**3U CubeSat with deployable solar panels, and its bench stand**

**Who and why**
- Our radio group studies satellite links to small ground sensors. It flies its own satellites and reworks them between tests.
- Twelve a year, each with a stand.

**Launch fit**
- CubeSat Design Specification, three units: 100 x 100 x 340.5 mm, rails 8.5 mm wide with 1 mm edges, at most 4 kg.
- Nothing that flies stands more than 6.5 mm beyond the rail faces.
- 12 g steady load in any direction, then random vibration.
- Battery off until the satellite leaves the dispenser, by three independent inhibits, plus a lock-out for handling.

**In orbit, 500 km**
- At least 20 W into the battery in full sun; at least 60 Wh stored.
- Panels and antennas open once, on command. The satellite reports whether the panels are still stowed.
- Turns 90 degrees about any axis within a minute, panels open. Photographs the horizon to check pointing.
- Experiment radio: one channel in 1980-2010 MHz up and one in 2170-2200 MHz down, used in turn. Commands near 435 MHz.

**On the bench**
- Stands upright with panels open, inside a chamber 500 x 400 mm and 450 mm high.
- Does not tip when pushed with 20 N at the top. Satellite and stand together stay under 8 kg.
- The same stand base takes later bodies with sides of 100 or 226 mm.
- Charging, testing and re-stowing the panels without opening the body.
- Takes our PC/104 boards: 90.17 x 95.89 mm, holes on 80.01 x 85.73 mm.

**Maker**
- A small spacecraft workshop with electronics assembly, machining, printing, sheet work and a clean room. Outside firms supply circuit boards, castings, mouldings, springs, grinding, coatings and heat treatment.

The designer's answer:

**How many cells have to face the sun**

Power decides the layout, so I start there. A 69 x 40 mm triple-junction cell gives 2.4 V x 0.45 A = 1.08 W. One long face of the body holds seven, or 7.6 W, and two faces at 45 degrees to the sun give 10.7 W together. Cells on the body alone can't reach 20 W.

With one panel opening on each side I get 14 cells, plus four on the front beside the antenna and camera: 19.4 W before losses. That still misses. Two panels a side give 28 + 4 cells and 34.6 W. A third pair would take the span to about 580 mm, too wide for the chamber. So each wing has an inner and an outer panel, and the span is 2 x (54.5 + 78.5 + 80) = 426 mm.

The charger passes at most 3.1 A, and the front string adds 0.45 A straight to the battery. Even at 6 V that is 21 W. The wings can give more than the charger takes, which helps when the sun stands aslant. Eight 18650 cells store 8 x 3.6 V x 2.6 Ah = 75 Wh; four would store 37 Wh.

**Two panels in 7.9 mm**

I set the side panels' outer faces 48.6 mm from the middle. From there to the 6.5 mm limit is 7.9 mm. It is spent on the hinge leaf (1.5), the inner panel (1.6), a gap (0.6), the outer panel (1.6) and 2.6 mm for the cells that face each other. The outer panel folds behind the inner one, so the inner cells look outward when stowed and still give power if a wing stays shut.

A leaf of 1.5 mm takes four turns of an M1.6 thread. Its screws come from behind and lie flush in the panel, because a head would fill the 0.6 mm gap. Boards 10% too thick still leave 0.28 mm.

Motors would have to fit the same depth for a single movement, so springs open the wings. Each hinge has a 2 mm pin and a coil of 0.5 mm wire with 2.8 N mm per radian. A root spring is wound 240 degrees when open and 330 when stowed: 11.7 and 16.1 N mm. A fold spring gives 7.3 and 16.1 N mm. With two springs a line, 23 N mm is left at the root and 15 at the fold to hold the wings on their stops. Against them work pin friction and the wires over the hinges, which have to be tested cold. The fold wires run along the hinge axis, so folding twists them instead of stretching them. There is no damper: about 0.12 J a wing ends up in the stops.

For the hold-down I weigh a pin puller against a melted cord. Only 4.8 mm is free under the inner panel's edge, so it is the cord. Two cords a wing run over tongues on that edge, each pulled by a leaf spring with 16 N. Each presses with both its legs: 2 x 2 x 16 = 64 N on a wing of about 0.19 kg, or 34 g before it lifts. A 30 ohm resistor under the cord takes 7.2² / 30 = 1.7 W and melts it; a spare lies beside it. Spring and cleat sit outside the side panel, so a new cord is tied, pulled and clamped without opening the body. Contacts between the outer panel and the side panel report a stowed wing.

**A body that opens from every side**

A one-piece milled tube would be stiff, but the cutter would have to reach 170 mm in from each end, and no harness could be laid from the side. I use four rails in 7075, screwed to two end frames, four ribs and two decks in 6061. All of these are milled from stock; twelve a year pays for no tooling. The end frames carry the 7 mm feet that complete the 340.5 mm.

Each board stack is clamped to one rib only, so board thickness never sets the frame's length. The upper stack holds the power, computer and command-radio boards with the PC/104 gap of 15.24 mm between them. Below it come battery, wheels, attitude board and the two experiment radios in milled trays, right behind their antenna. A pedestal in each tray takes heat from the power amplifier.

**Turning the satellite with open wings**

The worst axis is normal to the wings. The body has 2.8 x (0.10² + 0.34²) / 12 = 0.029 kg m², and the wings bring it to about 0.040. A 90 degree turn in 60 s peaks at 0.052 rad/s, so a wheel must take 2.1 mN m s and give 0.07 mN m.

A 32 mm steel flywheel with magnets and shaft is about 43 g at a 13 mm radius of gyration: 7 x 10⁻⁶ kg m². At 7,000 rpm it stores 5.1 mN m s, and the motor gives 1 mN m. There are three wheels, one an axis, and magnetorquers unload them. A 7 N wave washer preloads each bearing pair. Against that the rotor lifts at about 16 g, and then meets a stop after 0.02 mm.

**Antennas and what sticks out**

The experiment antenna is a patch on the lower front. It has a separate base, because the antenna can then be built and tuned on the bench and comes off with four screws. With a base of 4.2 mm and M2 screws the heads would reach 8.6 mm and break the 6.5 mm limit. So the base is 2 mm thick, and M1.6 screws hold the patch. Plate, base, laminate and screw heads stack to 2.2 + 2 + 1.6 + 0.5 = 6.3 mm, or 6.46 mm with a laminate 10% too thick. The feeds' barrels are 1.5 mm long with a lead-in of 0.3 mm, which leaves 1.2 mm of press fit, and a test has to show that they hold.

Four tapes for 435 MHz lie coiled in acetal cups under the top cover, behind doors tied with cords. Each stands out 170 mm, about a quarter wave.

**Stand and access**

The stand is a 350 x 350 x 10 mm aluminium plate with four printed PA12 brackets, whose grooves hold the rails without metal on metal. In steel the plate alone would weigh 9.6 kg. Tipping over an edge takes 6.6 kg x 9.81 x 175 / 365 = 31 N at the top. Bolt patterns for both body widths are in the plate.

A slot in the front gives access to the charging socket and the safety pin; a test socket sits lower down. The long harnesses run up and down behind the side panels.

**Assembly and service**

Wheels, battery, radios and stacks are built and tested as units, then screwed to the rails. The harness goes in while the sides are open. Front and rear panels follow, then the side panels with their hinges. The finished wings are screwed to the root leaves from behind, their wires soldered and staked. A wing comes off the same way, once the epoxy over its root wires is cut away and they are unsoldered.

**Check against the brief**

- Body and rails: met, 100 x 100 x 340.5 mm, 8.5 mm rails.
- 6.5 mm beyond the rails: met by the wings at nominal size only. Stowed, they come to 6.5 mm with nothing to spare, and their root forks stand on the side panel: a side panel 10% too thick makes it 6.66 mm, and an inner panel 10% too thick as well makes it 6.8 mm at the fold hinges, a miss. Before release, the forks, saddles and rest pads have to be made lower to suit the thickest board, and each wing is measured. The patch ends at 6.3 mm and the lens at 6.4 mm.
- 4 kg: met, 3.2 kg estimated.
- 12 g and vibration: to be tested. Wing cords and wheel preload hold 34 and 16 g by the sums above.
- Inhibits: met. Three feet have a switch, each with a transistor of its own, and the pin works a fourth transistor. With switches in two feet, only two inhibits would be left once the pin is pulled. On the stand the switches are free, and the pin alone is the lock-out. The third switch leaves the bottom frame one rail screw and eight panel screws, and whether these keep it tight must be checked in the vibration test.
- 20 W and 60 Wh: met, 21 W into a nearly empty battery at 6 V, and 75 Wh. The charger tapers off as the battery fills.
- Opening and stowed report: to be tested, cold and in vacuum, with the shock at the stops.
- 90 degrees in a minute: met, with 5.1 mN m s against 2.1, as long as the torquers keep the wheels below 3 mN m s beforehand.
- Horizon picture: not shown yet. The camera in the front panel looks the same way as the patch. With the patch straight down, the horizon lies asin(6371 / 6871) = 68 degrees off that axis. Either the lens sees more than 136 degrees, or the satellite turns for each picture; the lens has to be chosen on that.
- Radio links: to be tested. The patch is narrow and is trimmed to its two channels; its linear polarisation costs 3 dB against a circular terminal.
- Chamber: met, 426 x 350 x 365.5 mm in 500 x 400 x 450 mm.
- Tipping and carried mass: met, 31 N against 20 N and 6.6 kg against 8 kg.
- Bodies of 100 and 226 mm: met by the plate's holes, which put the bracket feet 58 or 121 mm from the middle along both edges of the plate: 121 - 58 = (226 - 100) / 2.
- Outside access and re-stowing: met.
- PC/104: met, with holes, bus and full board size. A 95.89 mm board would clear plain rails by only 0.05 mm, so the rails and the antenna plate have pockets 0.45 mm deep beside the boards, which give 0.5 mm of room. The vibration test has to show that the rails stay stiff enough.

design.py (build123d, millimetres) builds the pieces and their assembly, and ends with product, the parts list, where each made piece names the folder of its shop programs. Its other words: bodies: what moves as one, the first standing still; joins: how the copies of a body hold; joints: a tree, each at 0 in the pose drawn; after: joints that move first; holds_by: the pair that keeps a setting, or hand, or load; lifts_off: kept on by its weight, or free to be pulled out; flexible: thin and springy; stops: copies that meet at the end of a range; springs: their two ends; cables: drawn only; order: each copy with the way it comes from, and how far; show: about six seconds of the product at work; comes_out: pulls right out; yearly: how many are made in a year; spec: the ratings, loads, sizes and flows of such a product; drives: what moves each axis. Part 1 of 4:

FILE: design.py
"""3U CubeSat with two double-fold solar wings, open, on its integration stand."""

import math
from collections import namedtuple

from build123d import *

# A height called h counts from the middle of the rails. The left wing is the right one, turned half a turn about y.

# ---- Stand
PLATE, PLATE_T, PLATE_CORNER = 350, 10, 12
SEAT = 15  # from the plate up to the satellite's feet
STATIONS = (58, 121)  # middles of the bracket feet for bodies 100 and 226 wide
BOLT_ALONG, BOLT_ACROSS = 20, 30
WEB_T, WEB_IN, WEB_OUT, WEB_TOP, WEB_KNEE, WEB_H, WEB_R = 12, 66.5, 97, 77, 30, 92, 4  # along the diagonal, from the body's axis
SOLE_W, SOLE_T, SOLE_R, SOLE_BLEND = 42, 4, 4, 3
GROOVE_PLAY, GROOVE_LEAD = 0.2, 1

# ---- Frame; the rails have the sizes of the CubeSat Design Specification
BODY, LENGTH, RAIL, FOOT, EDGE_R = 100, 340.5, 8.5, 7, 1
LEG = 2  # the rails are angles
HALF = BODY / 2
CORE, RAIL_IN, END_H = HALF - LEG, HALF - RAIL, LENGTH / 2 - FOOT
MID = PLATE_T + SEAT + LENGTH / 2
RAIL_PITCH, RAIL_HOLES, RAIL_SCREW_AT, END_SCREW_H = 12, 26, 45.5, 158
RAIL_SUNK = 6.2  # the heads lie 0.3 under the sliding faces, and the largest that ISO 10642 allows still 0.16
RIB_HS = (-132, -60, 60, 132)  # midway between two rail screws
RIB_IN, RIB_OUT, RING_BACK, RING_T, RING_W = 12, 16, 2, 5, 4  # a rib's posts, toward its stack and away from it, and its ring
POST_X, POST_Y, BAY_X, BAY_Y = 35, 37.5, 43.5, 44.5  # corner posts, and the cable bays between them
PAD_X, PAD_Y, PAD_RAMP = 41.5, 32.5, 2.6  # lands for the side panels
POST_REAR, POST_NOSE = 35.5, 43  # a rib's rear posts carry these lands; its front ones are bevelled for the root forks' screws
EDGE_Y, RIB_FRONT_Z, RIB_SIDE_ZS = 38.5, -7, (-3, 1, 10, 14)  # the side panels' front and rear edges are screwed to the ribs
CORNER_R, RELIEF_AT = 3.3, (42.8, 50.95)  # inside corners, and the relief for a rail's edge
DECK_H, DECK_T, DECK_TALL, DECK_SCREW_HS = 2, 3, 32, (6, 30)
END_DEEP, END_OPENING, END_OPENING_R, FOOT_CHAMFER = 10.25, 85, 16, 0.4
LID, LID_NOTCH, LID_NOTCH_R, LID_SCREW = 98, 41, 1.7, (25, 46.5)
BOTTOM_T, VENT_D, VENT_PITCH = 1.52, 3, 24
SUN_AT, SUN_CAN, SUN_FLANGE = (10, -12), (8.2, 3.2), (9.2, 0.4)  # a sun sensor in a TO-5 can looks through the bottom plate
SWITCH_AT, SWITCH_D, SWITCH_HEAD, SWITCH_FLATS, SWITCH_HEAD_H = 45, 4, 5.5, 4.5, 2  # separation switches
PLUNGER_D, PLUNGER_L, PLUNGER_COLLAR, PLUNGER_TRAVEL = 1.5, 6, 2.2, 1.5

# ---- Solar cells and body panels
PCB = 1.6
CELL_W, CELL_H, CELL_T, CROP_W, CROP_H, CELL_PITCH = 69, 39.7, 0.3, 9, 8, 41
TAB_AT, TAB_W, TAB_OVER, TAB_OUT, TAB_T, BUS_W, BUS_SAG = 15.5, 7, 1, 2.3, 0.1, 0.4, 1.2
TAB_CLEAR, TAB_LOOP, DIODE_GAP, DIODE_OUT = 0.3, 0.4, 1.5, 1.6  # the front tabs drop to their lands clear of the cell's edge
BACK_TAB_OUT, TAB_LAP = 1.9, 1  # a back tab, beyond and under the cell's straight edge
FILM_T, FILM_SHORT = TAB_T, 1.3  # the film under a cell leaves a strip free for the tabs that reach its back
SUN_SIZE, THERMISTOR_SIZE, BURNER_SIZE = (4, 5.1, 0.9), (2, 1.25, 0.8), (3.2, 1.6, 0.6)  # on the wings; chip sizes 0805 and 1206
PANEL_W, PANEL_END, PANEL_SCREW_AT, END_SCREW_AT = 82.6, 163, 37.5, 36.3
FRONT_ROWS = [8 + k * CELL_PITCH for k in range(4)]  # the cells of every panel are listed from the plus end of their string
REAR_ROWS = [(k - 3) * CELL_PITCH for k in range(7)]
FRONT_BACK_TABS, REAR_BACK_TABS = ({rows[0]: (-27, -5)} for rows in (FRONT_ROWS, REAR_ROWS))  # by row, from the cell's middle; the other cells lie on their neighbour's front tabs
FRONT_SPARE_HS, FRONT_SCREW_H = (66, 54, 30, 18, 6, -6), -48
SIDE_X = 47  # the side panels' inner face
SIDE_ROWS, SIDE_CELL_Y = (-134, -90, -43, -2, 39, 90, 131), 1.5
SIDE_BACK_TABS = dict.fromkeys((-134, -90, -43, 90), (-TAB_AT, TAB_AT))
SIDE_SCREW_Y, SIDE_SPARE_HS = -35.5, (42, 18, -18, -42)
SLOT_AT, SLOT_W, SLOT_H, SLOT_R = (21, -17.5), 33, 9, 3
TAPE_AT, TAPE_W, TAPE_H, TAPE_T = (-38.6, -20.5), 5, 10, 0.1
CAMERA_AT, CAMERA_SIZE, CAMERA_SCREWS = (-13.7, -44), (42, 19, 12), (37.5, 14)
LENS_X, LENS_D, LENS_L = -20, 12, 4.8  # the lens ends within 6.5 of the rails
CAP_D, CAP_L, CAP_END, CAP_PLAY = 15.5, 11, 2, 0.1
CAP_RING, CAP_RING_Z, CAP_GROOVE_D, CAP_GROOVE_W, CAP_VENT_D, CAP_VENT_Z = 1, 2.5, 13.7, 1.3, 0.6, 8.4  # an O-ring, squeezed 15%, holds it; its vent looks down
TEST_AT, TEST_W, TEST_H, TEST_R, TEST_SCREWS, TEST_FLANGE = (-17, -147), 14, 10, 2, 19, (23, 11, 3)

# ---- Patch antenna; its screw heads stand 6.3 beyond the rails, and 6.46 with a laminate 10% too thick
PATCH_H, PATCH_D, PATCH_PCD = -91.5, 81, 71
ADAPTER_H, ADAPTER_T, ADAPTER_CORE, ADAPTER_GAP = 74, 2.2, 69, 0.2
BASE, BASE_T, BASE_R, BASE_SCREWS = 73, 2, 3, 63
FEED_AT, FEED_D, FEED_PRESS, FEED_BODY, FEED_PIN, FEED_HOLE = (3.6, 3.6), 4, 0.025, 6, 1.2, 1.3  # two feeds, mirrored, each at its mode's 50 ohm point
FEED_WINDOW = 28  # in the plate, for the feeds and their plugs

# ---- Command antenna under the top cover
TOP_PCB, COVER_T, COVER_ROOF = 1, 5.2, 1
HOLLOW, POCKET_W, POCKET_BACK, POCKET_R = 52, 42.8, -29, 2  # lightening pocket, and one for each antenna
SEAM_X, SEAM_DEEP = 31, 0.4  # recesses at both ends of the cover's sides
NICK_XS, NICK_SIZE = (-28, 0, 28), (4, 1.2, 0.5)  # in the board's front and rear edges
DOOR_T, DOOR_R, DOOR_PLAY, DOOR_SIDE, DOOR_TIP, DOOR_PIN, DOOR_PIN_L = 1.5, 1.6, 0.15, 0.2, 0.5, 1.5, 6
DOOR_AT, DOOR_BACK = (DOOR_R + DOOR_SIDE - POCKET_W / 2, DOOR_R - LID / 2), DOOR_T - LID / 2
DOOR_CORD_X, DOOR_CORD_Z, DOOR_CORD_HOLE, DOOR_BURN_Y, DOOR_TIE_Y = 11, 0.7, 0.6, -39, -36.4  # a door's cord runs over a resistor and is knotted under the board
WHIP_W, WHIP_T, WHIP_Z, WHIP_R, WHIP_RISE, WHIP_LAPS = 3, 0.075, 0.2, 8.2, 0.3, 8  # coiled tape, in half turns; 170 of it stand out, a quarter wave at 433 MHz
COIL_AT = (-9.2, DOOR_BACK + WHIP_R)
TAPE_POST, TAPE_POST_PEGS, TAPE_POST_PEG_L = (6, 2, 3.2), 4, 1.6
CUP_PLAY, CUP_ROOF, CUP_ROOM, CUP_FLARE, CUP_NICHE = 0.2, 0.8, 0.4, 50, (3.4, 7.6)  # a wall flared less than 45 degrees would wedge the swelling coil
CUP_WINDOW, CUP_WINDOW_Y, CUP_SLOT, CUP_PEG_AT, CUP_PEG = 6, -38.2, (2.4, 1.4), (17.5, -31), (1.6, 0.9)  # room round the resistor, way for the cord, and pegs
DOOR_OPEN = 90 + math.degrees(math.atan2(DOOR_R + DOOR_SIDE, DOOR_R) - math.asin(DOOR_R / math.hypot(DOOR_R + DOOR_SIDE, DOOR_R)))

# ---- Wings; x runs outward from a panel's own hinge line, y is h, z looks to the front
ROOT_X, ROOT_Y, FOLD_X, HINGE_HS = 54.5, -39.2, 78.5, (70.5, -65)
ROOT_RANGE, FOLD_RANGE = 90, 180
FOLD_GAP = 0.6  # between the backs of the folded panels; only rubber stands in it, and boards 10% too thick still leave 0.28
HINGE_SCREW, HINGE_HEAD, HINGE_SUNK = (1.6, 3), (3, 1), 3.6  # ISO 7046 screws, flush with the backs in countersinks to ISO 15065
KNUCKLE_R, LEAF_T, WINDOW_R = 2, 1.5, 1.2  # a leaf takes four threads, as a standard nut does; a thicker one would not fold within 6.5 of the rails
FORK_L, EYE_W, CHEEK_IN, END_PLAY = 29, 4, 6, 0.2
CHEEK_OUT = FORK_L / 2 - EYE_W - END_PLAY
PIN_D, PIN_PLAY, PIN_PRESS, PIN_LEAD = 2, 0.08, 0.02, 0.2  # the dry film takes 0.03 of the play
ROOT_FACE = KNUCKLE_R - LEAF_T  # the inner panel's front, from the root axis
FOLD_FACE = PCB + FOLD_GAP / 2  # both panels' fronts, from the fold axis
ROOT_STOP, WINDOW_X = 2.3, 2.4  # the root leaf's lugs behind the axis; the edge of the spring's window before it
ROOT_BASE_BACK, FORK_SCREW_Z, FORK_SCREWS = 2.7, -0.6, 16
ROOT_TONGUE, ROOT_SCREW_X, ROOT_SCREWS = (3.6, 8.3, 6.2, 2), 6.2, 6  # shoulder, tip, half width, cropped corner
FOLD_TONGUE, FOLD_SCREW_X, FOLD_SCREWS = (4.4, 9.2, 4.6, 1.2), 7, 4.4
BAR_W, BAR_ENDS, BAR_SCREW_YS = 3.2, (-19.5, 23.5), (-17.3, 21)
BAR_X = -KNUCKLE_R - BAR_W / 2
WIRE, COIL_R, COILS = 0.5, 1.6, 21  # torsion springs, 2.8 N mm a radian
ROOT_LEGS, FOLD_LEGS = ((169, 2.5), (54, 3.8)), ((87.5, 4.1), (92.5, 4.1))  # fork leg and leaf leg: where it leaves the coil, and its length
LEG_NOTCH, LEG_NOTCH_W, NOTCH_R = 4.6, 2, 0.6  # from a hinge's axis; a root spring's leg lies in a notch of the inner panel, and reaches 2.3 under its leaf
COIL_L = COILS * WIRE
ROOT_PRELOAD, FOLD_PRELOAD = 240, 150  # degrees: 12 and 7 N mm left when open, 16 when folded
INNER_EDGE, INNER_TIP, INNER_END_EDGE, INNER_END_TIP, INNER_END_STEPS = 3.3, 80.3, 4.8, 76.5, (155, -153)
INNER_TABS = ((98, 140), (-152, -88))  # they reach back to the root axis and take the wires
INNER_CELLS = [(40, 138, 180), (38.5, 97, 180), (38.5, 44, 180), (38.5, 3, 180), (38.5, -38, 180), (40, -138, 0), (38.5, -97, 0)]
INNER_BACK_TABS, INNER_SUN_AT, INNER_HEAT_AT = dict.fromkeys((138, 44, -138), (-17, 17)), (44, -69), (32, -69)
BURN_HS, BURN_NOTCH, BURN_SPAN = (110, -97), 4, 14
BURN_X, BURN_PITCH = EDGE_Y - ROOT_Y, 2.6  # a first and a spare resistor lie right under the cord
STIFFENER_X, STIFFENER_W, STIFFENER_T, STIFFENER_ENDS = 76.8, 3.6, 2.28, (-39, 50.5)  # behind the fold edge
STIFFENER_SCREW_HS, STIFFENER_HOLE_HS, STIFFENER_HOLE = (-36, -24, 36, 48), (-6, 6, 18, 30), 2
OUTER_EDGE, OUTER_TIP, OUTER_NOTCH, OUTER_ENDS = 4.5, 80, 75.5, (-161.5, 156.5)
OUTER_NOTCHES = ((18, 103), (-114, -30))  # they clear the root hinges
OUTER_CELLS = [(44.5 if k % 3 == 0 else 40.2, h, 180) for k, h in enumerate((131, 90, 39, -2, -43, -90, -137.5))]
OUTER_BACK_TABS, OUTER_SUN_AT, OUTER_HEAT_AT = {131: (-22, 13), 39: (-27.5, -3.5), -90: (-16, 16, 31), -137.5: (-29, 3.5)}, (50, 64), (44, 63)
REST_ATS, REST_SIZE, STUD_D, STUD_SPAN, STUD_Y = ((35, -113.6), (65, 64.5)), (12, 6, 1.2), 2, 5, 1.5
REST_H = ROOT_X + ROOT_FACE - 2 * PCB - FOLD_GAP - SIDE_X - PCB  # the pads are grounded, and their studs rest on the side panel's contact lands while the wing is stowed
SKID_W, SKID_H, PEG_D, PEG_L, PEG_IN, PEG_HOLE = 2.4, 2.1, 1.2, 1.4, 1.6, 1.3  # the outer panel's tip slides on these, 1.3 or more over cells and screws
SKID_L, SKID_ATS = 23, [(-29.5, 153.9, 0)]  # y, h and turn on the side panel, beyond the outer panel's end cell
SNUBBER_L, SNUBBER_ATS = 8, [(-37.2, -115.8, 0), (-39.2, -27.5, 90)]
BUMPER_D, BUMPER_ATS = 5, [(x, h) for x in (15, 66) for h in (-130, 130)]
BEAD_W, BEAD_H, BEAD_L, LAND_BEAD_L, BLOB_L, BEAD_X, BLOB_X = 2.6, 1.2, 26, 13, 6, 1.6, 7.4
ROOT_LOOPS, ROOT_LAND_Y = ((125, 92), (-137, -93)), -38.5  # h of the bead and of the lands on the side panel, which lie in the notches of the stowed outer panel
ROOT_WIRES, BEAD_PITCH, ROOT_LAND_PITCH = (-2, -1, 0, 1, 2), 4.5, 2.5
FOLD_LOOPS, FOLD_WIRES = ((116, 136), (-14, -44), (-107, -125), (-154, -136)), (-1.2, 1.2)  # h of the dab, and of the lands behind the inner panel, on the fold's axis
BLOB_TURNS = {-107: 45, -154: -35}  # two dabs lie aslant
CORD_HOLE = 0.8
FLEX_T, FLEX_W, FLEX_EYE, FLEX_HOLE, FLEX_L = 0.76, 4.6, 3.2, 1.2, 25  # cord spring, 16 N when its eye is lifted by 2.5
CLEAT_D, CLEAT_H, CLEAT_PILOT, CLEAT_HOLE, CLEAT_AT = 4.35, 2, (2.8, 1.4), 3, 7.5  # a solder-in M2 spacer under the tongue's other notch
CLEAT_WASHER = (2.2, 4.5, 0.3)  # ISO 7092
SADDLE_D, SADDLE_HOLE, SADDLE_PLAY, SADDLE_PILOT = 2.8, 1.5, 0.06, 1.4
SADDLE_H = ROOT_X + ROOT_FACE - 2 * PCB - SIDE_X  # from the side panel to the back of the stowed inner panel

# ---- Board stacks, to PC/104; each is clamped to one rib only, so the boards' thickness sets no size of the frame
CARD_W, CARD_D, CARD_R, ROD_X, ROD_Y, ROD_HOLE, CARD_GAP = 90.17, 95.89, 2, 80.01, 85.73, 3.2, 15.24
CARD_POCKET, CARD_POCKET_D, CARD_POCKET_AT = 0.45, 5, 7.5  # depth, cutter, and its place from a rail's outer edge; they leave 0.5 beside the boards
ROD_L, ROD_OUT, SPACER_D = 70, 3.4, 5.5
BUS_Y, BUS_PITCH, BUS_PINS, BUS_BODY_H, BUS_PIN, BUS_ENTRY = 39, 2.54, (26, 4), 11, 0.64, 6
POWER_H, COMPUTER_H, RADIO_H = (RIB_HS[2] + RIB_IN + k * (PCB + CARD_GAP) for k in range(3))
ATTITUDE_H = RIB_HS[1] - RIB_IN - PCB
TRAY_H, TRAY_LID_T = 15, 1.52
TRAY_HS = [RIB_HS[0] + RIB_IN + k * TRAY_H for k in range(2)]
TRAY_W, TRAY_D, TRAY_WALL, TRAY_FLOOR, TRAY_R, TRAY_LUG, SHELF_H, SHELF = 88, 72, 2.5, 4, 4, 8, 2, 10
PAYLOAD_W, PAYLOAD_D, PAYLOAD_SCREWS = 81, 65, (73, 57)
PEDESTAL, PEDESTAL_Y, PEDESTAL_SCREWS = (25, 8), -11, 17  # a screw on each side of the power amplifier presses the board's bare ground land on it
PORT_XS, PORT_W, PORT_Z = (-22, 0), 4, 9.4  # harness and coaxial cable through the tray's front wall
TORQUER_L, TORQUER_D, TORQUER_BLOCK, TORQUER_ATS = 60, 9, (6, 10), ((3, 33, 0), (-33, -4, 90))
AIR_COIL, AIR_COIL_T, AIR_COIL_AT = 56, 5, (4, 0)

# ---- Battery
LION_D, LION_L, LION_NUB, LION_PITCH, LION_PLAY = 18.4, 65, (6.6, 1.2), 19.6, 0.2
HOLDER_WALL, HOLDER_T, HOLDER_DEEP, HOLDER_WINDOW = 1.2, 9.5, 7.2, 6
EAR_X, EAR_W, EAR_T, EAR_OUT = 19.6, 8, 3, 3.5
STRIP_L, STRIP_W, STRIP_T = 66, 6, 0.2
FUSE_SIZE, TAP_RESISTOR_SIZE, TAP_X = (2.8, 7.1), (1.4, 3.6), -1.9  # they guard the leads from where these leave the strips
HEATER_SIZE = (72, 44, LION_PITCH - LION_D)
HOLDER_BACK = LION_L / 2 + STRIP_T + HOLDER_T - HOLDER_DEEP
LAYER_ZS = [(LION_D + LION_PLAY) / 2 + HOLDER_WALL + k * LION_PITCH for k in range(2)]
LION_XS = [(k - 1.5) * LION_PITCH for k in range(4)]
BATTERY_WINDOW, ATTITUDE_WINDOW = (0, 0, 62, 40), (-24, -18, 22, 28)

# ---- Reaction wheels; z runs from the hub's seat along the shaft
ANGLE, ANGLE_T, ANGLE_L, ANGLE_AT, ANGLE_SCREWS = 50.8, 4.763, 46, (-8, -7), (14, 42)  # 2 x 2 x 3/16 inch
WHEEL_ON_LEG, WHEEL_DROP, WHEEL_Z_AT = 27, 23, (19.5, 20.5)
FLANGE_D, FLANGE_T, WHEEL_PCD, PILOT_D, PILOT_L, SLIP = 44, 3, 39.6, 12, 3, 0.04
REGISTER_H, STATOR_Z, STATOR_H, STATOR_ID, STATOR_OD, SHOULDER_D, SLOTS = 1, 6.5, 6, 10, 22, 13, 9
HALL_BOARD, HALL_SIZE = (13.4, 21, 0.8), (1.2, 1.5, 3)  # the motor's three Hall sensors stand in its slots
BEARING_ID, BEARING_OD, BEARING_W, BEARING_PLAY, BEARING_ZS = 3, 7, 3, 0.01, (1.1, 9.2)  # 683, greased for vacuum; the outer rings slide in a G6 seat
BALL_D, BALL_CIRCLE, RACE_D, RACE_GAP = 1.2, 5, 4.3, 0.1
WAVE_ID, WAVE_OD, WAVE_T, WAVE_H, WAVE_FREE = 5.4, 6.8, 0.12, 0.6, 0.9  # a wave washer, fitted and free; it preloads the pair with 7 N against the hub's lip
STOP_D, STOP_T, STOP_SKIRT, STOP_RECESS, STOP_GAP = 6.9, 0.6, (3.6, 5.3), 0.15, 0.02  # the ring that it presses on; beyond 16 g, the rotor moves by this gap and no more
NUT_D, NUT_PITCH, NUT_L, NUT_NOSE, NUT_KEY, NUT_SPARE = 8, 0.5, 2.8, (7.2, 0.6), 3, 0.45  # the nut under both has thread to spare for the bearings' widths
STOP_Z, LIP_Z = BEARING_ZS[0] - STOP_T, BEARING_ZS[1] + BEARING_W
NUT_Z = STOP_Z - WAVE_H
HUB_TOP, HUB_HOLE, RELIEF_D, GROOVE_W = 14, 6, 7.4, 0.7
SHAFT_STEP_D, SHAFT_SEAT_D, SHAFT_FOOT, SHAFT_TOP = 4.2, 2.5, 0.6, 19
SHAFT_PRESS, JOURNAL_PRESS = 0.02, 0.004  # s6 in the flywheel, k5 in the bearings
MAGNET_ID, MAGNET_OD = 22.6, 25
FLY_D, FLY_Z, FLY_WEB_Z, FLY_TOP, FLY_RECESS, FLY_BOSS = 32, 6, 14.5, 17, 23, 7
CAN_ID, CAN_WALL, CAN_FLANGE_T, CAN_ROOF_Z, CAN_NOTCH, LEAD_Z = 33, 1, 2, 20, 2.8, 4.8
LEAD_IN = 0.3

# ---- Access board behind the front slot
ACCESS_BOX, ACCESS_SCREW_ATS = (-2.5, -49.2, 34.6, -30), ((2, -36), (30.4, -35))
ACCESS_H = -DECK_H - DECK_T - CARD_GAP  # its upper face
JACK_AT, JACK_SIZE, JACK_NOSE, JACK_BORE = (11, -47.5), (6.1, 12.1, 5), (5, 2), 3.6  # 3.5 mm jack
PLUG_D, PLUG_L, PLUG_NECK, PLUG_NECK_Z, PLUG_COVE = 3.5, 14, 2.5, 10.3, 2  # IEC 60603-11 plug; the jack's spring latches in its neck
KNOB_D, KNOB_L, KNOB_EYE, KNOB_EYE_Z = 7, 6, 1.6, -4.2  # the eye takes a streamer
UMBILICAL_AT, UMBILICAL_SIZE, UMBILICAL_PITCH = (25, -49.5), (16, 8, 5), 2

# ---- Sockets, in their boards' coordinates
SOCKET_H, SOCKET_AXIS, SOCKET_MOUTH = 3.7, 1.8, 2.8  # an upright one's height; a lying one's axis over the board, and its mouth from its middle
BATTERY_SOCKET_H, BATTERY_PITCH = 9.9, 3  # Micro-Fit, 8 A a contact
COAX_H = 2.5  # U.FL, mated
POWER_SOCKETS = {"right wing": (29, 18), "left wing": (-29, 18), "front": (0, -32), "rear": (0, 27), "battery": (-14, -20), "heater": (10, 0),
                 "access": (29, -21), "lower bus": (29, -3), "switch 1": (-29, -20), "switch 2": (-29, -3), "switch 3": (-18, 8)}
RADIO_SOCKETS = {"coax": (22, -14), "antenna": (-20, -22)}
ANTENNA_SOCKETS = {"coax": (0, 0), "antenna": (8, -14)}
ATTITUDE_SOCKETS = {"bus": (28, -3), "wheel x": (-14, 19), "wheel y": (17, -20), "wheel z": (19, 19), "camera": (-14, -26),
                    "payload 1": (-28, -42), "payload 2": (-15, -42), "test": (22, -39), "sun": (SUN_AT[0], -39)}
PANEL_SOCKETS = {"front": (0, 52), "rear": (0, 52), "side": (27, 18), "lower": (22, -142)}
COIL_LANDS = {"x": ((6, 21.5), (9, 21.5)), "y": ((-25.5, -14), (-25.5, -11)), "z": ((4, -19), (7, -19))}
TEST_LANDS = [(TEST_AT[0] + 17, TEST_AT[1] + 3 * n) for n in (-1.5, -0.5, 0.5, 1.5)]
ACCESS_SOCKET, PAYLOAD_SOCKET_Y = (19, -35), -27
BAY_LANE = 46  # the harness runs up and down behind the side panels

# ---- Threads: pitch and clearance hole; countersunk heads to ISO 10642
PITCH = {1.6: 0.35, 2: 0.4, 2.5: 0.45, 3: 0.5, 4: 0.7}
CLEAR = {1.6: 1.8, 2: 2.2, 2.5: 2.7, 3: 3.2, 4: 4.5}
SUNK = {2: 4.5, 2.5: 5.6}
RAIL_TAP, PANEL_TAP, LID_TAP, ANGLE_TAP = 5, 4.1, 4.6, 5.8  # thread depths

UP = (Align.CENTER, Align.CENTER, Align.MIN)
DOWN = (Align.CENTER, Align.CENTER, Align.MAX)
SIGNS = (1, -1)
Tap = namedtuple("Tap", "at along d depth through", defaults=(False,))


def tap_drill(d):
    return round(d - PITCH[d], 2)


def drill_depth(tap):
    """A blind thread is drilled a pitch and three quarters deeper."""
    return tap.depth + 1.75 * PITCH[tap.d]


def cut_taps(taps):
    """Tapped holes in the piece that is being built."""
    for tap in taps:
        with Locations(Plane(tap.at, z_dir=tap.along)):
            Cylinder(tap.d / 2, tap.depth, align=UP, mode=Mode.SUBTRACT)
            if not tap.through:
                Cylinder(tap_drill(tap.d) / 2, drill_depth(tap), align=UP, mode=Mode.SUBTRACT)


def cut_holes(d, points):
    """Round holes in the sketch that is being drawn."""
    with Locations(*points):
        Circle(d / 2, mode=Mode.SUBTRACT)


def span(x0, y0, x1, y1, mode=Mode.ADD):
    """A rectangle between two corners, in the sketch that is being drawn."""
    with Locations(((x0 + x1) / 2, (y0 + y1) / 2)):
        Rectangle(abs(x1 - x0), abs(y1 - y0), mode=mode)


def round_corners(sketch, points, radius):
    fillet([v for v in sketch.vertices() if any(math.dist((v.X, v.Y), p) < 1e-4 for p in points)], radius)


def grid(width, height, at=(0, 0)):
    """The four corners of a rectangle."""
    return [(at[0] + sx * width / 2, at[1] + sy * height / 2) for sx in SIGNS for sy in SIGNS]


def polar(radius, angle, at=(0, 0)):
    return (at[0] + radius * math.cos(math.radians(angle)), at[1] + radius * math.sin(math.radians(angle)))


def turned(point, angle):
    return polar(math.hypot(*point), math.degrees(math.atan2(point[1], point[0])) + angle)


def half_section(points):
    """The half section of a turned piece, from (radius, z) points."""
    with BuildSketch(Plane.XZ) as section:
        Polygon(*points, align=None)
    return section.sketch


def ring(inside, outside, height):
    with BuildPart() as part:
        Cylinder(outside / 2, height, align=UP)
        Hole(inside / 2)
    return part.part


QUARTERS = (0, 90, 180, 270)
ROD_ATS = grid(ROD_X, ROD_Y)
LID_SCREW_ATS = grid(2 * LID_SCREW[0], 2 * LID_SCREW[1])
WHEEL_SCREW_ATS = [polar(WHEEL_PCD / 2, 60 + 120 * k) for k in range(3)]


# ---- Stand

BRACKET_BOLTS = grid(BOLT_ALONG, BOLT_ACROSS, (STATIONS[0] * math.sqrt(2), 0))
PLATE_HOLES = [turned((x + dx, y + dy), quarter) for quarter in QUARTERS for x in STATIONS for y in STATIONS
               for dx, dy in (turned(bolt, 45) for bolt in grid(BOLT_ALONG, BOLT_ACROSS))]


def make_stand_plate():
    with BuildPart() as plate:
        with BuildSketch() as plan:
            Rectangle(PLATE, PLATE)
            chamfer(plan.vertices(), PLATE_CORNER)
            cut_holes(4, PLATE_HOLES)
        extrude(amount=PLATE_T)
    return plate.part


def make_stand_bracket():
    """x runs out along the body's diagonal."""
    groove = (HALF + GROOVE_PLAY) * math.sqrt(2)
    with BuildPart() as bracket:
        with BuildSketch(Plane.XZ) as side:
            Polygon((WEB_IN, 0), (WEB_OUT, 0), (WEB_OUT, WEB_KNEE), (WEB_TOP, WEB_H), (WEB_IN, WEB_H), align=None)
            round_corners(side, [(WEB_TOP, WEB_H)], WEB_R)
        extrude(amount=WEB_T / 2, both=True)
        with BuildSketch() as sole:
            span(WEB_IN, -SOLE_W / 2, WEB_OUT, SOLE_W / 2)
            fillet(sole.vertices(), SOLE_R)
            cut_holes(CLEAR[4], BRACKET_BOLTS)
        extrude(amount=SOLE_T)
        fillet([e for e in bracket.edges().filter_by(Axis.X) if abs(e.center().Z - SOLE_T) < 1e-4 and abs(e.center().Y) < WEB_T], SOLE_BLEND)
        with Locations(Location((0, 0, SEAT), (0, 0, 45))):  # V groove for the rail, with a ledge under its foot
            Box(groove * math.sqrt(2), groove * math.sqrt(2), WEB_H, align=UP, mode=Mode.SUBTRACT)
        with BuildSketch(Plane.XY.offset(WEB_H - 2 * GROOVE_LEAD)):
            RegularPolygon(groove, 4)
        with BuildSketch(Plane.XY.offset(WEB_H)):
            RegularPolygon(groove + GROOVE_LEAD, 4)
        loft(ruled=True, mode=Mode.SUBTRACT)
    return bracket.part


# ---- Frame

RAIL_HOLE_HS = [-END_SCREW_H, *((k - (RAIL_HOLES - 1) / 2) * RAIL_PITCH for k in range(RAIL_HOLES)), END_SCREW_H]
RAIL_POCKET_HS = [s * (h + PCB / 2) for h in (POWER_H, COMPUTER_H, RADIO_H) for s in SIGNS]  # two rails stand upside down; the attitude board lies as low as the power board lies high


def make_rail():
    """The outer edge stands on the z axis; the drilled face looks to -y."""
    with BuildPart() as rail:
        with BuildSketch() as section:
            Polygon((0, 0), (RAIL, 0), (RAIL, LEG), (LEG, LEG), (LEG, RAIL), (0, RAIL), align=None)
            round_corners(section, [(0, 0)], EDGE_R)
        extrude(amount=END_H, both=True)
        with Locations(Plane.XZ):
            with Locations(*[(HALF - RAIL_SCREW_AT, h) for h in RAIL_HOLE_HS]):
                CounterSinkHole(CLEAR[2.5] / 2, RAIL_SUNK / 2, depth=LEG, counter_sink_angle=90)
        for h in RAIL_POCKET_HS:  # in both legs, as front and rear rails turn different ones to the boards
            with Locations(Plane((CARD_POCKET_AT, LEG, h), z_dir=(0, -1, 0)), Plane((LEG, CARD_POCKET_AT, h), z_dir=(-1, 0, 0))):
                Cylinder(CARD_POCKET_D / 2, CARD_POCKET, align=UP, mode=Mode.SUBTRACT)
    return rail.part


def frame_outline(rear_pads=True, closed=False):
    """What ribs, decks and end frames share: corners that lie in the rails, lands for the panels, and cable bays between them."""
    points, hollows = [], []
    for sx, sy in ((1, -1), (1, 1), (-1, 1), (-1, -1)):
        edge = PANEL_W / 2
        if rear_pads or sy < 0:
            corner = [(BAY_X, PAD_Y), (SIDE_X, PAD_Y), (SIDE_X, edge), (CORE, edge + PAD_RAMP)]
        else:
            corner = [(BAY_X, RAIL_IN), (CORE, RAIL_IN)]
        corner += [(CORE, CORE), (RAIL_IN, CORE), (RAIL_IN, HALF), (POST_X, HALF), (POST_X, BAY_Y)]
        corner = corner[2:-2] if closed else corner
        corner = [(sx * x, sy * y) for x, y in corner]
        hollows += [corner[0], corner[-1]]
        points += corner[::sx * sy]
    with BuildSketch() as plan:
        Polygon(*points, align=None)
        if not closed:
            round_corners(plan, hollows, CORNER_R)
        cut_holes(2 * CORNER_R, grid(2 * RELIEF_AT[0], 2 * RELIEF_AT[1]))
    return plan.sketch


def rail_taps(zs, corners=((-1, -1), (1, -1), (-1, 1), (1, 1))):
    """The front rails are screwed from the front, the rear ones from the sides."""
    return [Tap((sx * RAIL_SCREW_AT, -CORE, z), (0, 1, 0), 2.5, RAIL_TAP) if sy < 0 else Tap((sx * CORE, RAIL_SCREW_AT, z), (-sx, 0, 0), 2.5, RAIL_TAP)
            for z in zs for sx, sy in corners]


def face_taps(x, zs, sy):
    return [Tap((sx * x, sy * HALF, z), (0, -sy, 0), 2.5, PANEL_TAP) for z in zs for sx in SIGNS]


def side_taps(ys, zs, d=2.5):
    return [Tap((sx * SIDE_X, y, z), (-sx, 0, 0), d, PANEL_TAP) for z in zs for y in ys for sx in SIGNS]


def rib_h(k, z):
    """The height of a rib's level z; every second rib is fitted upside down."""
    return RIB_HS[k] + (z if k % 2 else -z)


ADAPTER_SCREW_HS = (PATCH_H + BASE_SCREWS / 2, PATCH_H - BASE_SCREWS / 2)
RIB_TAPS = (rail_taps((-RAIL_PITCH / 2, RAIL_PITCH / 2)) + face_taps(PANEL_SCREW_AT, (0,), 1)
            + face_taps(PANEL_SCREW_AT, (RIB_HS[0] - ADAPTER_SCREW_HS[1], 0, FRONT_SCREW_H - RIB_HS[1]), -1)
            + side_taps((EDGE_Y,), RIB_SIDE_ZS, 2) + side_taps((-EDGE_Y,), (RIB_FRONT_Z,), 2))


def make_rib():
    """Its stack lies below it.."""
    between = [(POST_NOSE, -POST_Y), (BODY, POST_NOSE - POST_Y - BODY), (BODY, POST_REAR)]
    with BuildPart() as rib:
        extrude(Pos(0, 0, -RIB_IN) * frame_outline(), amount=RIB_IN + RIB_OUT, dir=(0, 0, 1))
        for z0, z1 in ((-RIB_IN, RING_BACK - RIB_IN), (RING_BACK + RING_T - RIB_IN, RIB_OUT)):  # only the posts stand out of the ring
            with BuildSketch(Plane.XY.offset(z0)):
                Rectangle(2 * POST_X, 2 * BODY)
                Polygon(*between, *flipped(between[::-1]), align=None)
            extrude(amount=z1 - z0, mode=Mode.SUBTRACT)
        with BuildSketch() as opening:
            Rectangle(2 * (BAY_X - RING_W), 2 * POST_Y)
            fillet(opening.vertices(), CORNER_R + 1)
            RectangleRounded(2 * POST_X, 2 * (BAY_Y - RING_W), CORNER_R)
            with Locations(*ROD_ATS):
                Circle(ROD_HOLE / 2)
        extrude(amount=RIB_OUT, both=True, mode=Mode.SUBTRACT)
        cut_taps(RIB_TAPS)
    return rib.part


DECK_ZS = [h - DECK_H for h in DECK_SCREW_HS]
DECK_TAPS = rail_taps(DECK_ZS) + side_taps((SIDE_SCREW_Y,), DECK_ZS)
HOLDER_SCREW_ATS = grid(2 * EAR_X, 2 * (HOLDER_BACK + EAR_OUT))
ANGLE_SCREW_ATS = [(ANGLE_SCREWS[0], ANGLE_T / 2), (ANGLE_SCREWS[1], ANGLE_T / 2), (ANGLE_T / 2, ANGLE_SCREWS[1])]


def flipped(points):
    """Where points of the body lie on a piece that is fitted upside down."""
    return [(-x, y) for x, y in points]


DECK_ANGLE_HOLES = flipped([(ANGLE_AT[0] + x, ANGLE_AT[1] + y) for x, y in ANGLE_SCREW_ATS])
DECK_WHEEL_AT, = flipped([WHEEL_Z_AT])
DECK_WHEEL_TAPS = [(DECK_WHEEL_AT[0] + x, DECK_WHEEL_AT[1] + y) for x, y in (turned(p, 90) for p in WHEEL_SCREW_ATS)]


def deck(window, holes):
    """A floor with four posts; holes maps a diameter to its places."""
    with BuildPart() as part:
        extrude(frame_outline(rear_pads=False), amount=DECK_TALL, dir=(0, 0, 1))
        with BuildSketch(Plane.XY.offset(DECK_T)) as room:
            Rectangle(2 * POST_X, 2 * BODY)
            span(-BODY, -PAD_Y, BODY, POST_Y)
            span(-PAD_X, -POST_Y, PAD_X, 0)
            round_corners(room, [(sx * PAD_X, -POST_Y) for sx in SIGNS], CORNER_R)
        extrude(amount=DECK_TALL, mode=Mode.SUBTRACT)
        with BuildSketch():
            with Locations(window[:2]):
                RectangleRounded(*window[2:], 2 * CORNER_R)
            for d, points in holes.items():
                with Locations(*points):
                    Circle(d / 2)
        extrude(amount=DECK_T, mode=Mode.SUBTRACT)
        cut_taps(DECK_TAPS)
    return part.part


def make_battery_deck():
    return deck(BATTERY_WINDOW, {2.5: HOLDER_SCREW_ATS})


def make_attitude_deck():
    """Fitted upside down, under the battery.."""
    x, y, *size = ATTITUDE_WINDOW
    return deck((-x, y, *size), {CLEAR[2.5]: DECK_ANGLE_HOLES, 2: DECK_WHEEL_TAPS, PILOT_D: [DECK_WHEEL_AT], 3: flipped(ACCESS_SCREW_ATS)})


END_Z = END_SCREW_H - END_H
SWITCH_CORNERS = ((1, -1), (-1, 1), (1, 1))  # on the bottom frame, which is fitted upside down; the fourth corner has a rail screw
END_PANEL_TAPS = face_taps(END_SCREW_AT, (END_Z,), -1) + face_taps(END_SCREW_AT, (END_Z,), 1) + side_taps((-END_SCREW_AT, END_SCREW_AT), (END_Z,))
LID_TAPS = [Tap((x, y, 0), (0, 0, -1), 2, LID_TAP) for x, y in LID_SCREW_ATS]
TOP_FRAME_TAPS = END_PANEL_TAPS + rail_taps((END_Z,))
SWITCH_ATS = [(sx * SWITCH_AT, sy * SWITCH_AT) for sx, sy in SWITCH_CORNERS]
BOTTOM_FRAME_TAPS = END_PANEL_TAPS + rail_taps((END_Z,), [corner for corner in grid(2, 2) if corner not in SWITCH_CORNERS]) + [Tap((x, y, FOOT), (0, 0, -1), SWITCH_D, FOOT + END_DEEP, True) for x, y in SWITCH_ATS]


def end_frame(taps):
    """A ring below z = 0, with the four feet of the rails above it."""
    with BuildPart() as frame:
        extrude(frame_outline(closed=True), amount=END_DEEP, dir=(0, 0, -1))
        with BuildSketch():
            RectangleRounded(END_OPENING, END_OPENING, END_OPENING_R)
        extrude(amount=-END_DEEP, mode=Mode.SUBTRACT)
        with BuildSketch():
            with GridLocations(BODY - RAIL, BODY - RAIL, 2, 2):
                RectangleRounded(RAIL, RAIL, EDGE_R)
        extrude(amount=FOOT)
        chamfer(frame.edges().group_by(Axis.Z)[-1], FOOT_CHAMFER)
        cut_taps(taps + LID_TAPS)
    return frame.part


def make_top_frame():
    return end_frame(TOP_FRAME_TAPS)


def make_bottom_frame():
    return end_frame(BOTTOM_FRAME_TAPS)


def lid_outline():
    """The square that fits between the four feet, with its screw holes."""
    with BuildSketch() as plan:
        Rectangle(LID, 2 * LID_NOTCH)
        Rectangle(2 * LID_NOTCH, LID)
        round_corners(plan, grid(2 * LID_NOTCH, 2 * LID_NOTCH), LID_NOTCH_R)
        cut_holes(CLEAR[2], LID_SCREW_ATS)
    return plan.sketch


def make_bottom_plate():
    with BuildPart() as plate:
        extrude(lid_outline(), amount=BOTTOM_T)
        with GridLocations(VENT_PITCH, VENT_PITCH, 3, 3):
            Hole(VENT_D / 2)
        with Locations(*flipped([SUN_AT])):
            Hole(SUN_CAN[0] / 2 + 0.1)
    return plate.part


def make_sun_sensor():
    with BuildPart() as sensor:
        Cylinder(SUN_CAN[0] / 2, SUN_CAN[1], align=UP)
        Cylinder(SUN_FLANGE[0] / 2, SUN_FLANGE[1], align=DOWN)
    return sensor.part


def make_switch_body():
    """Plunger switch; its head bears at z = 0 and its thread points to -z."""
    length = FOOT + END_DEEP
    with BuildPart() as body:
        Cylinder(SWITCH_HEAD / 2, SWITCH_HEAD_H, align=UP)
        Box(SWITCH_FLATS, SWITCH_HEAD, SWITCH_HEAD_H, align=UP, mode=Mode.INTERSECT)
        Cylinder(SWITCH_D / 2, length, align=DOWN)
        with Locations((0, 0, -length)):
            Cylinder(PLUNGER_D / 2 + 0.03, PLUNGER_L / 2, align=UP, mode=Mode.SUBTRACT)
        with Locations((0, 0, PLUNGER_L / 2 - length)):
            Cylinder(PLUNGER_COLLAR / 2 + 0.03, PLUNGER_L / 2, align=UP, mode=Mode.SUBTRACT)
    return body.part


def make_switch_plunger():
    with BuildPart() as plunger:
        with Locations((0, 0, -FOOT - END_DEEP - PLUNGER_TRAVEL)):
            Cylinder(PLUNGER_D / 2, PLUNGER_L, align=UP)
        with Locations((0, 0, PLUNGER_L / 2 - FOOT - END_DEEP)):
            Cylinder(PLUNGER_COLLAR / 2, PLUNGER_L / 2 - PLUNGER_TRAVEL, align=UP)
        fillet(plunger.edges().group_by(Axis.Z)[0], PLUNGER_D / 3)
    return plunger.part


# ---- Solar cells and body panels; an M2.5 countersink would take nearly all of a board, so the screws have button heads

def cell_outline(short=0):
    w, h = CELL_W / 2, CELL_H / 2
    with BuildSketch() as plan:
        Polygon((-w, short - h), (w, short - h), (w, h - CROP_H), (w - CROP_W, h), (CROP_W - w, h), (-w, h - CROP_H), align=None)
    return plan.sketch


def make_solar_cell():
    """Its metal back is the plus pole."""
    with BuildPart() as cell:
        extrude(cell_outline(), amount=CELL_T)
    return cell.part


def make_cell_film():
    """It bonds the cell, and insulates its back from the board.."""
    with BuildPart() as film:
        extrude(cell_outline(FILM_SHORT), amount=-FILM_T)
    return film.part


def make_back_tab():
    """From a plus land to the cell's back, where silver-filled epoxy holds it."""
    with BuildPart() as tab:
        with BuildSketch():
            span(-TAB_W / 2, -CELL_H / 2 - BACK_TAB_OUT, TAB_W / 2, TAB_LAP - CELL_H / 2)
        extrude(amount=-TAB_T)
    return tab.part


TAB_FEET = [(-TAB_AT, TAB_W, TAB_OUT), (TAB_AT, TAB_W, TAB_OUT), ((CROP_W - DIODE_GAP - CELL_W) / 2, CROP_W - DIODE_GAP, DIODE_OUT)]  # middle, width and reach; the last is the diode's

def make_cell_tabs():
    """The minus pole: the cell's bus bar, with its two tabs and the bypass diode in the cropped corner. Their feet run on under the next cell of the row."""
    w, h = CELL_W / 2, CELL_H / 2
    top, loop = h - TAB_OVER, h + TAB_CLEAR + TAB_LOOP
    half_bar = [(0, top - BUS_SAG), (TAB_AT - TAB_W / 2, top), (TAB_AT + TAB_W / 2, top), (w - CROP_W, top - BUS_SAG), (w - BUS_W, h - CROP_H - BUS_SAG)]
    bar = flipped(half_bar[:0:-1]) + half_bar
    with BuildPart() as tabs:
        with BuildSketch(Plane.XY.offset(CELL_T)):
            Polygon(*[(x, y - BUS_W / 2) for x, y in bar], *[(x, y + BUS_W / 2) for x, y in bar[::-1]], align=None)
            for sx in SIGNS:
                span(sx * TAB_AT - TAB_W / 2, top, sx * TAB_AT + TAB_W / 2, loop)
            span(2 * BUS_W - w, h - CROP_H - BUS_SAG / 2, 4 * BUS_W - w, h)
        extrude(amount=TAB_T)
        with BuildSketch():
            for sx in SIGNS:
                span(sx * TAB_AT - TAB_W / 2, h + TAB_CLEAR, sx * TAB_AT + TAB_W / 2, loop)
            Polygon((-w, h - CROP_H + 1), (CROP_W - w - DIODE_GAP, h - 0.5), (CROP_W - w - DIODE_GAP, loop), (-w, loop), align=None)
        extrude(amount=CELL_T + TAB_T)
        with BuildSketch():
            for x, width, out in TAB_FEET:
                span(x - width / 2, h + TAB_CLEAR, x + width / 2, h + out)
        extrude(amount=-FILM_T)
    return tabs.part


def chip(size):
    with BuildPart() as part:
        Box(*size, align=UP)
    return part.part


def pairs(x, hs):
    return [(sx * x, h) for h in hs for sx in SIGNS]


FRONT_SCREW_ATS = pairs(END_SCREW_AT, (END_SCREW_H,)) + pairs(PANEL_SCREW_AT, (FRONT_SCREW_H,))
FRONT_SPARE_ATS = pairs(PANEL_SCREW_AT, FRONT_SPARE_HS)
LOWER_SCREW_ATS = pairs(END_SCREW_AT, (-END_SCREW_H,)) + pairs(PANEL_SCREW_AT, RIB_HS[:1])
REAR_SCREW_ATS = pairs(END_SCREW_AT, (END_SCREW_H, -END_SCREW_H)) + pairs(PANEL_SCREW_AT, RIB_HS)
SIDE_SCREW_ATS = pairs(END_SCREW_AT, (END_SCREW_H, -END_SCREW_H)) + [(SIDE_SCREW_Y, s * h) for h in DECK_SCREW_HS for s in SIGNS]
SIDE_SPARE_ATS = [(SIDE_SCREW_Y, h) for h in SIDE_SPARE_HS]
FORK_SCREW_ATS = [(ROOT_Y - FORK_SCREW_Z, h + s * FORK_SCREWS / 2) for h in HINGE_HS for s in SIGNS]
EDGE_SCREW_ATS = [(EDGE_Y, rib_h(k, z)) for k in (1, 2) for z in RIB_SIDE_ZS[::3]] + [(-EDGE_Y, rib_h(k, RIB_FRONT_Z)) for k in (0, 3)]
FLEX_SCREWS = RIB_SIDE_ZS[1] - RIB_SIDE_ZS[0]
FLEX_ATS = [(EDGE_Y, h + s * (BURN_SPAN / 2 + FLEX_L), 90 * s) for h, s in zip(BURN_HS, SIGNS)]  # on the end ribs' screws, with the eye under a notch of the stowed wing
FLEX_SCREW_ATS = [polar(along, turn, (y, h)) for y, h, turn in FLEX_ATS for along in (0, FLEX_SCREWS)]
SADDLE_ATS = [(EDGE_Y, h) for h in BURN_HS]
CLEAT_ATS = [(EDGE_Y, h - s * CLEAT_AT) for h, s in zip(BURN_HS, SIGNS)]
SKID_PEG_ATS = [polar(s * (length / 2 - PEG_IN), turn, (y, h)) for length, ats in ((SKID_L, SKID_ATS), (SNUBBER_L, SNUBBER_ATS)) for y, h, turn in ats for s in SIGNS]
CAMERA_SCREW_ATS = grid(*CAMERA_SCREWS, CAMERA_AT)
TEST_SCREW_ATS = [(TEST_AT[0] + s * TEST_SCREWS / 2, TEST_AT[1]) for s in SIGNS]
FRONT_CELLS = [(0, h, 0) for h in FRONT_ROWS]
REAR_CELLS = [(0, h, 0) for h in REAR_ROWS]
SIDE_CELLS = [(SIDE_CELL_Y, h, 0) for h in SIDE_ROWS]


def make_front_panel():
    with BuildPart() as panel:
        with BuildSketch():
            span(-PANEL_W / 2, PATCH_H + ADAPTER_H / 2 + ADAPTER_GAP, PANEL_W / 2, PANEL_END)
            cut_holes(CLEAR[2.5], FRONT_SCREW_ATS + FRONT_SPARE_ATS)
            cut_holes(CLEAR[1.6], CAMERA_SCREW_ATS)
            cut_holes(LENS_D + 0.4, [(LENS_X, CAMERA_AT[1])])
            with Locations(SLOT_AT):
                RectangleRounded(SLOT_W, SLOT_H, SLOT_R, mode=Mode.SUBTRACT)
        extrude(amount=PCB)
    return panel.part


def make_lower_panel():
    with BuildPart() as panel:
        with BuildSketch():
            span(-PANEL_W / 2, -PANEL_END, PANEL_W / 2, PATCH_H - ADAPTER_H / 2 - ADAPTER_GAP)
            cut_holes(CLEAR[2.5], LOWER_SCREW_ATS)
            cut_holes(CLEAR[2], TEST_SCREW_ATS)
            with Locations(TEST_AT):
                RectangleRounded(TEST_W + 0.4, TEST_H + 0.4, TEST_R, mode=Mode.SUBTRACT)
        extrude(amount=PCB)
    return panel.part


def make_rear_panel():
    with BuildPart() as panel:
        with BuildSketch():
            Rectangle(PANEL_W, 2 * PANEL_END)
            cut_holes(CLEAR[2.5], REAR_SCREW_ATS)
        extrude(amount=PCB)
    return panel.part


def make_side_panel():
    """x is the body's y."""
    with BuildPart() as panel:
        with BuildSketch():
            Rectangle(PANEL_W, 2 * PANEL_END)
            cut_holes(CLEAR[2.5], SIDE_SCREW_ATS + SIDE_SPARE_ATS)
            cut_holes(CLEAR[2], FORK_SCREW_ATS + EDGE_SCREW_ATS + FLEX_SCREW_ATS)
            cut_holes(PEG_HOLE, SKID_PEG_ATS)
            cut_holes(SADDLE_HOLE, SADDLE_ATS)
            cut_holes(CLEAT_HOLE, CLEAT_ATS)
        extrude(amount=PCB)
    return panel.part


def make_cord_spring():
    """A leaf on the side panel's outside. The cord is tied to its eye while the wing is open, and stays taut as it creeps."""
    with BuildPart() as spring:
        with BuildSketch():
            with Locations((FLEX_SCREWS / 2, 0)):
                SlotCenterToCenter(FLEX_SCREWS, FLEX_W)
            Polygon((0, -FLEX_W / 2), (0, FLEX_W / 2), (-FLEX_L, FLEX_EYE / 2), (-FLEX_L, -FLEX_EYE / 2), align=None)
            with Locations((-FLEX_L, 0)):
                Circle(FLEX_EYE / 2)
            cut_holes(CLEAR[2], [(0, 0), (FLEX_SCREWS, 0)])
            cut_holes(FLEX_HOLE, [(-FLEX_L, 0)])
        extrude(amount=FLEX_T)
    return spring.part


PILOT_R = (SADDLE_HOLE - SADDLE_PLAY) / 2
SADDLE_PROFILE = [(PILOT_R - PIN_LEAD, -SADDLE_PILOT), (PILOT_R, PIN_LEAD - SADDLE_PILOT), (PILOT_R, 0), (SADDLE_D / 2, 0), (SADDLE_D / 2, SADDLE_H)]


def make_saddle():
    """The cord runs from the spring over the stowed wing's tongue to the cleat, and pulls the tongue onto this post.."""
    with BuildPart() as saddle:
        revolve(half_section([(0, -SADDLE_PILOT), *SADDLE_PROFILE, (0, SADDLE_H)]), Axis.Z)
    return saddle.part


CLEAT_TAP = Tap((0, 0, CLEAT_H), (0, 0, -1), 2, CLEAT_H + CLEAT_PILOT[1], True)


def make_cord_cleat():
    """With the wing shut, the cord goes half round the screw, under its washer, and out between wing and rail. It is pulled there until the spring's eye
    stands at its height, and a key through the notch clamps it."""
    with BuildPart() as cleat:
        Cylinder(CLEAT_D / 2, CLEAT_H, align=UP)
        Cylinder(CLEAT_PILOT[0] / 2, CLEAT_PILOT[1], align=DOWN)
        cut_taps([CLEAT_TAP])
    return cleat.part


def make_cleat_washer():
    return ring(*CLEAT_WASHER)


def pegged_block(size, pegs, peg_length):
    """A block that stands on a board by two pegs."""
    with BuildPart() as block:
        Box(*size, align=UP)
        with GridLocations(pegs, 1, 2, 1):
            Cylinder(PEG_D / 2, peg_length, align=DOWN)
    return block.part


def make_skid():
    """It carries the outer panel's tip until that lifts off, with the root 77 degrees open."""
    return pegged_block((SKID_L, SKID_W, SKID_H), SKID_L - 2 * PEG_IN, PEG_L)


def make_snubber():
    """It stands 0.5 under the stowed outer panel's free edge."""
    return pegged_block((SNUBBER_L, SKID_W, SKID_H), SNUBBER_L - 2 * PEG_IN, PEG_L)


def make_tape():
    with BuildPart() as tape:
        Box(TAPE_W, TAPE_H, TAPE_T, align=UP)
    return tape.part


CAMERA_TAPS = [Tap((x, y, 0), (0, 0, -1), 1.6, 3) for x, y in grid(*CAMERA_SCREWS)]


def make_camera():
    with BuildPart() as camera:
        with BuildSketch():
            RectangleRounded(*CAMERA_SIZE[:2], 1.5)
        extrude(amount=-CAMERA_SIZE[2])
        with Locations((LENS_X - CAMERA_AT[0], 0)):
            Cylinder(LENS_D / 2, PCB + LENS_L, align=UP)
        chamfer(camera.edges().group_by(Axis.Z)[-1], LEAD_IN)
        cut_taps(CAMERA_TAPS)
    return camera.part


CAP_FLOOR, CAP_BORE_R = CAP_L - CAP_END, (LENS_D + CAP_PLAY) / 2
CAP_BORE = [(CAP_BORE_R + LEAD_IN, 0), (CAP_BORE_R, LEAD_IN), (CAP_BORE_R, CAP_FLOOR)]
CAP_SECTION = [(CAP_D / 2, 0), (CAP_D / 2, CAP_L - LEAD_IN), (CAP_D / 2 - LEAD_IN, CAP_L), (0, CAP_L), (0, CAP_FLOOR), *CAP_BORE[::-1]]


def make_lens_cap():
    """Remove before flight."""
    with BuildPart() as cap:
        revolve(half_section(CAP_SECTION), Axis.Z)
        with Locations((0, 0, CAP_RING_Z)):
            Cylinder(CAP_GROOVE_D / 2, CAP_GROOVE_W, mode=Mode.SUBTRACT)
        with Locations(Location((0, 0, CAP_VENT_Z), (90, 0, 0))):
            Cylinder(CAP_VENT_D / 2, CAP_D, align=UP, mode=Mode.SUBTRACT)
    return cap.part


def make_cap_ring():
    with BuildPart() as o_ring:
        Torus((LENS_D + CAP_RING) / 2, CAP_RING / 2)
    return o_ring.part


TEST_TAPS = [Tap((s * TEST_SCREWS / 2, 0, 0), (0, 0, -1), 2, TEST_FLANGE[2], True) for s in SIGNS]


def make_test_socket():
    with BuildPart() as socket:
        with BuildSketch():
            RectangleRounded(*TEST_FLANGE[:2], TEST_R)
        extrude(amount=-TEST_FLANGE[2])
        with BuildSketch():
            RectangleRounded(TEST_W, TEST_H, TEST_R)
            RectangleRounded(TEST_W - 1.2, TEST_H - 1.2, TEST_R - 0.6, mode=Mode.SUBTRACT)
            with GridLocations(2, 2.5, 5, 2):
                Circle(0.4)
        extrude(amount=PCB)
        cut_taps(TEST_TAPS)
    return socket.part


# ---- Patch antenna; base, feeds and patch are built and tuned on the bench, and come off as one by four screws

FEED_ATS = pairs(FEED_AT[0], FEED_AT[1:])
ADAPTER_SCREW_ATS = grid(2 * PANEL_SCREW_AT, BASE_SCREWS)
BASE_SCREW_ATS = grid(BASE_SCREWS, BASE_SCREWS)
PATCH_SCREW_ATS = [polar(PATCH_PCD / 2, a) for a in QUARTERS]


def make_antenna_plate():
    with BuildPart() as plate:
        Box(PANEL_W, ADAPTER_H, ADAPTER_T, align=UP)
        Box(ADAPTER_CORE, ADAPTER_H, LEG, align=DOWN)  # more thread between the ribs' posts
        with Locations((0, ATTITUDE_H + PCB / 2 - PATCH_H, -LEG)):  # room for the attitude board's edge
            Box(PANEL_W, CARD_POCKET_D, 2 * CARD_POCKET, mode=Mode.SUBTRACT)
        with Locations(*BASE_SCREW_ATS):
            Hole(2.5 / 2)
        with BuildSketch():
            RectangleRounded(FEED_WINDOW, FEED_WINDOW, CORNER_R)
        extrude(amount=ADAPTER_T, both=True, mode=Mode.SUBTRACT)
        with Locations(*[(x, y, ADAPTER_T) for x, y in ADAPTER_SCREW_ATS]):
            CounterSinkHole(CLEAR[2.5] / 2, SUNK[2.5] / 2, counter_sink_angle=90)
    return plate.part


def make_antenna_base():
    with BuildPart() as base:
        with BuildSketch():
            RectangleRounded(BASE, BASE, BASE_R)
            Circle(PATCH_D / 2)
            cut_holes(CLEAR[2.5], BASE_SCREW_ATS)
            cut_holes(1.6, PATCH_SCREW_ATS)
            cut_holes(FEED_D, FEED_ATS)
        extrude(amount=BASE_T)
    return base.part


def make_patch():
    with BuildPart() as patch:
        with BuildSketch():
            Circle(PATCH_D / 2)
            cut_holes(CLEAR[1.6], PATCH_SCREW_ATS)
            cut_holes(FEED_HOLE, FEED_ATS)  # filled with solder
        extrude(amount=PCB)
    return patch.part


def make_feed():
    """Right-angle coaxial feed; its body lies behind z = 0, its barrel is grounded in the base, and its pin passes through the patch."""
    with BuildPart() as feed:
        Box(FEED_BODY, FEED_BODY, FEED_BODY, align=DOWN)
        Cylinder((FEED_D + FEED_PRESS) / 2, BASE_T - 0.5, align=UP)
        chamfer(feed.edges().group_by(Axis.Z)[-1], LEAD_IN)
        Cylinder(FEED_PIN / 2, BASE_T + PCB, align=UP)
        with Locations(Location((0, 0, -FEED_BODY / 2), (90, 0, 0))):
            Cylinder(FEED_D / 3, FEED_BODY, align=UP)
    return feed.part


# ---- Command antenna

def in_pockets(points):
    """Points of the front pocket, in all four."""
    return [turned(point, a) for a in QUARTERS for point in points]


DOOR_ATS = in_pockets([DOOR_AT])
POCKET_DEEP = COVER_T - COVER_ROOF
TAPE_POST_AT = (COIL_AT[0] - WHIP_R - TAPE_POST[1] / 2, COIL_AT[1] + TAPE_POST[0] / 2)
TAPE_POST_PEG_ATS = [(TAPE_POST_AT[0], TAPE_POST_AT[1] + s * TAPE_POST_PEGS / 2) for s in SIGNS]
CUP_PEG_ATS = pairs(CUP_PEG_AT[0], CUP_PEG_AT[1:])
CUP_R = WHIP_R + CUP_ROOM
FLARE_START = polar(CUP_R, CUP_FLARE, COIL_AT)


def on_flare(y):
    """The point of the cup's flared wall at y."""
    return (FLARE_START[0] + (FLARE_START[1] - y) * math.tan(math.radians(CUP_FLARE)), y)


def make_antenna_board():
    """Fitted parts down."""
    with BuildPart() as board:
        with BuildSketch():
            add(lid_outline())
            with Locations(*[(x, s * LID / 2) for x in NICK_XS for s in SIGNS]):
                RectangleRounded(*NICK_SIZE, mode=Mode.SUBTRACT)
            for d, points in ((DOOR_PIN + 0.1, [DOOR_AT]), (CORD_HOLE, [(DOOR_CORD_X, DOOR_TIE_Y)]), (PEG_HOLE, TAPE_POST_PEG_ATS), (CUP_PEG[0] + 0.1, CUP_PEG_ATS)):
                cut_holes(d, flipped(in_pockets(points)))
        extrude(amount=TOP_PCB)
    return board.part
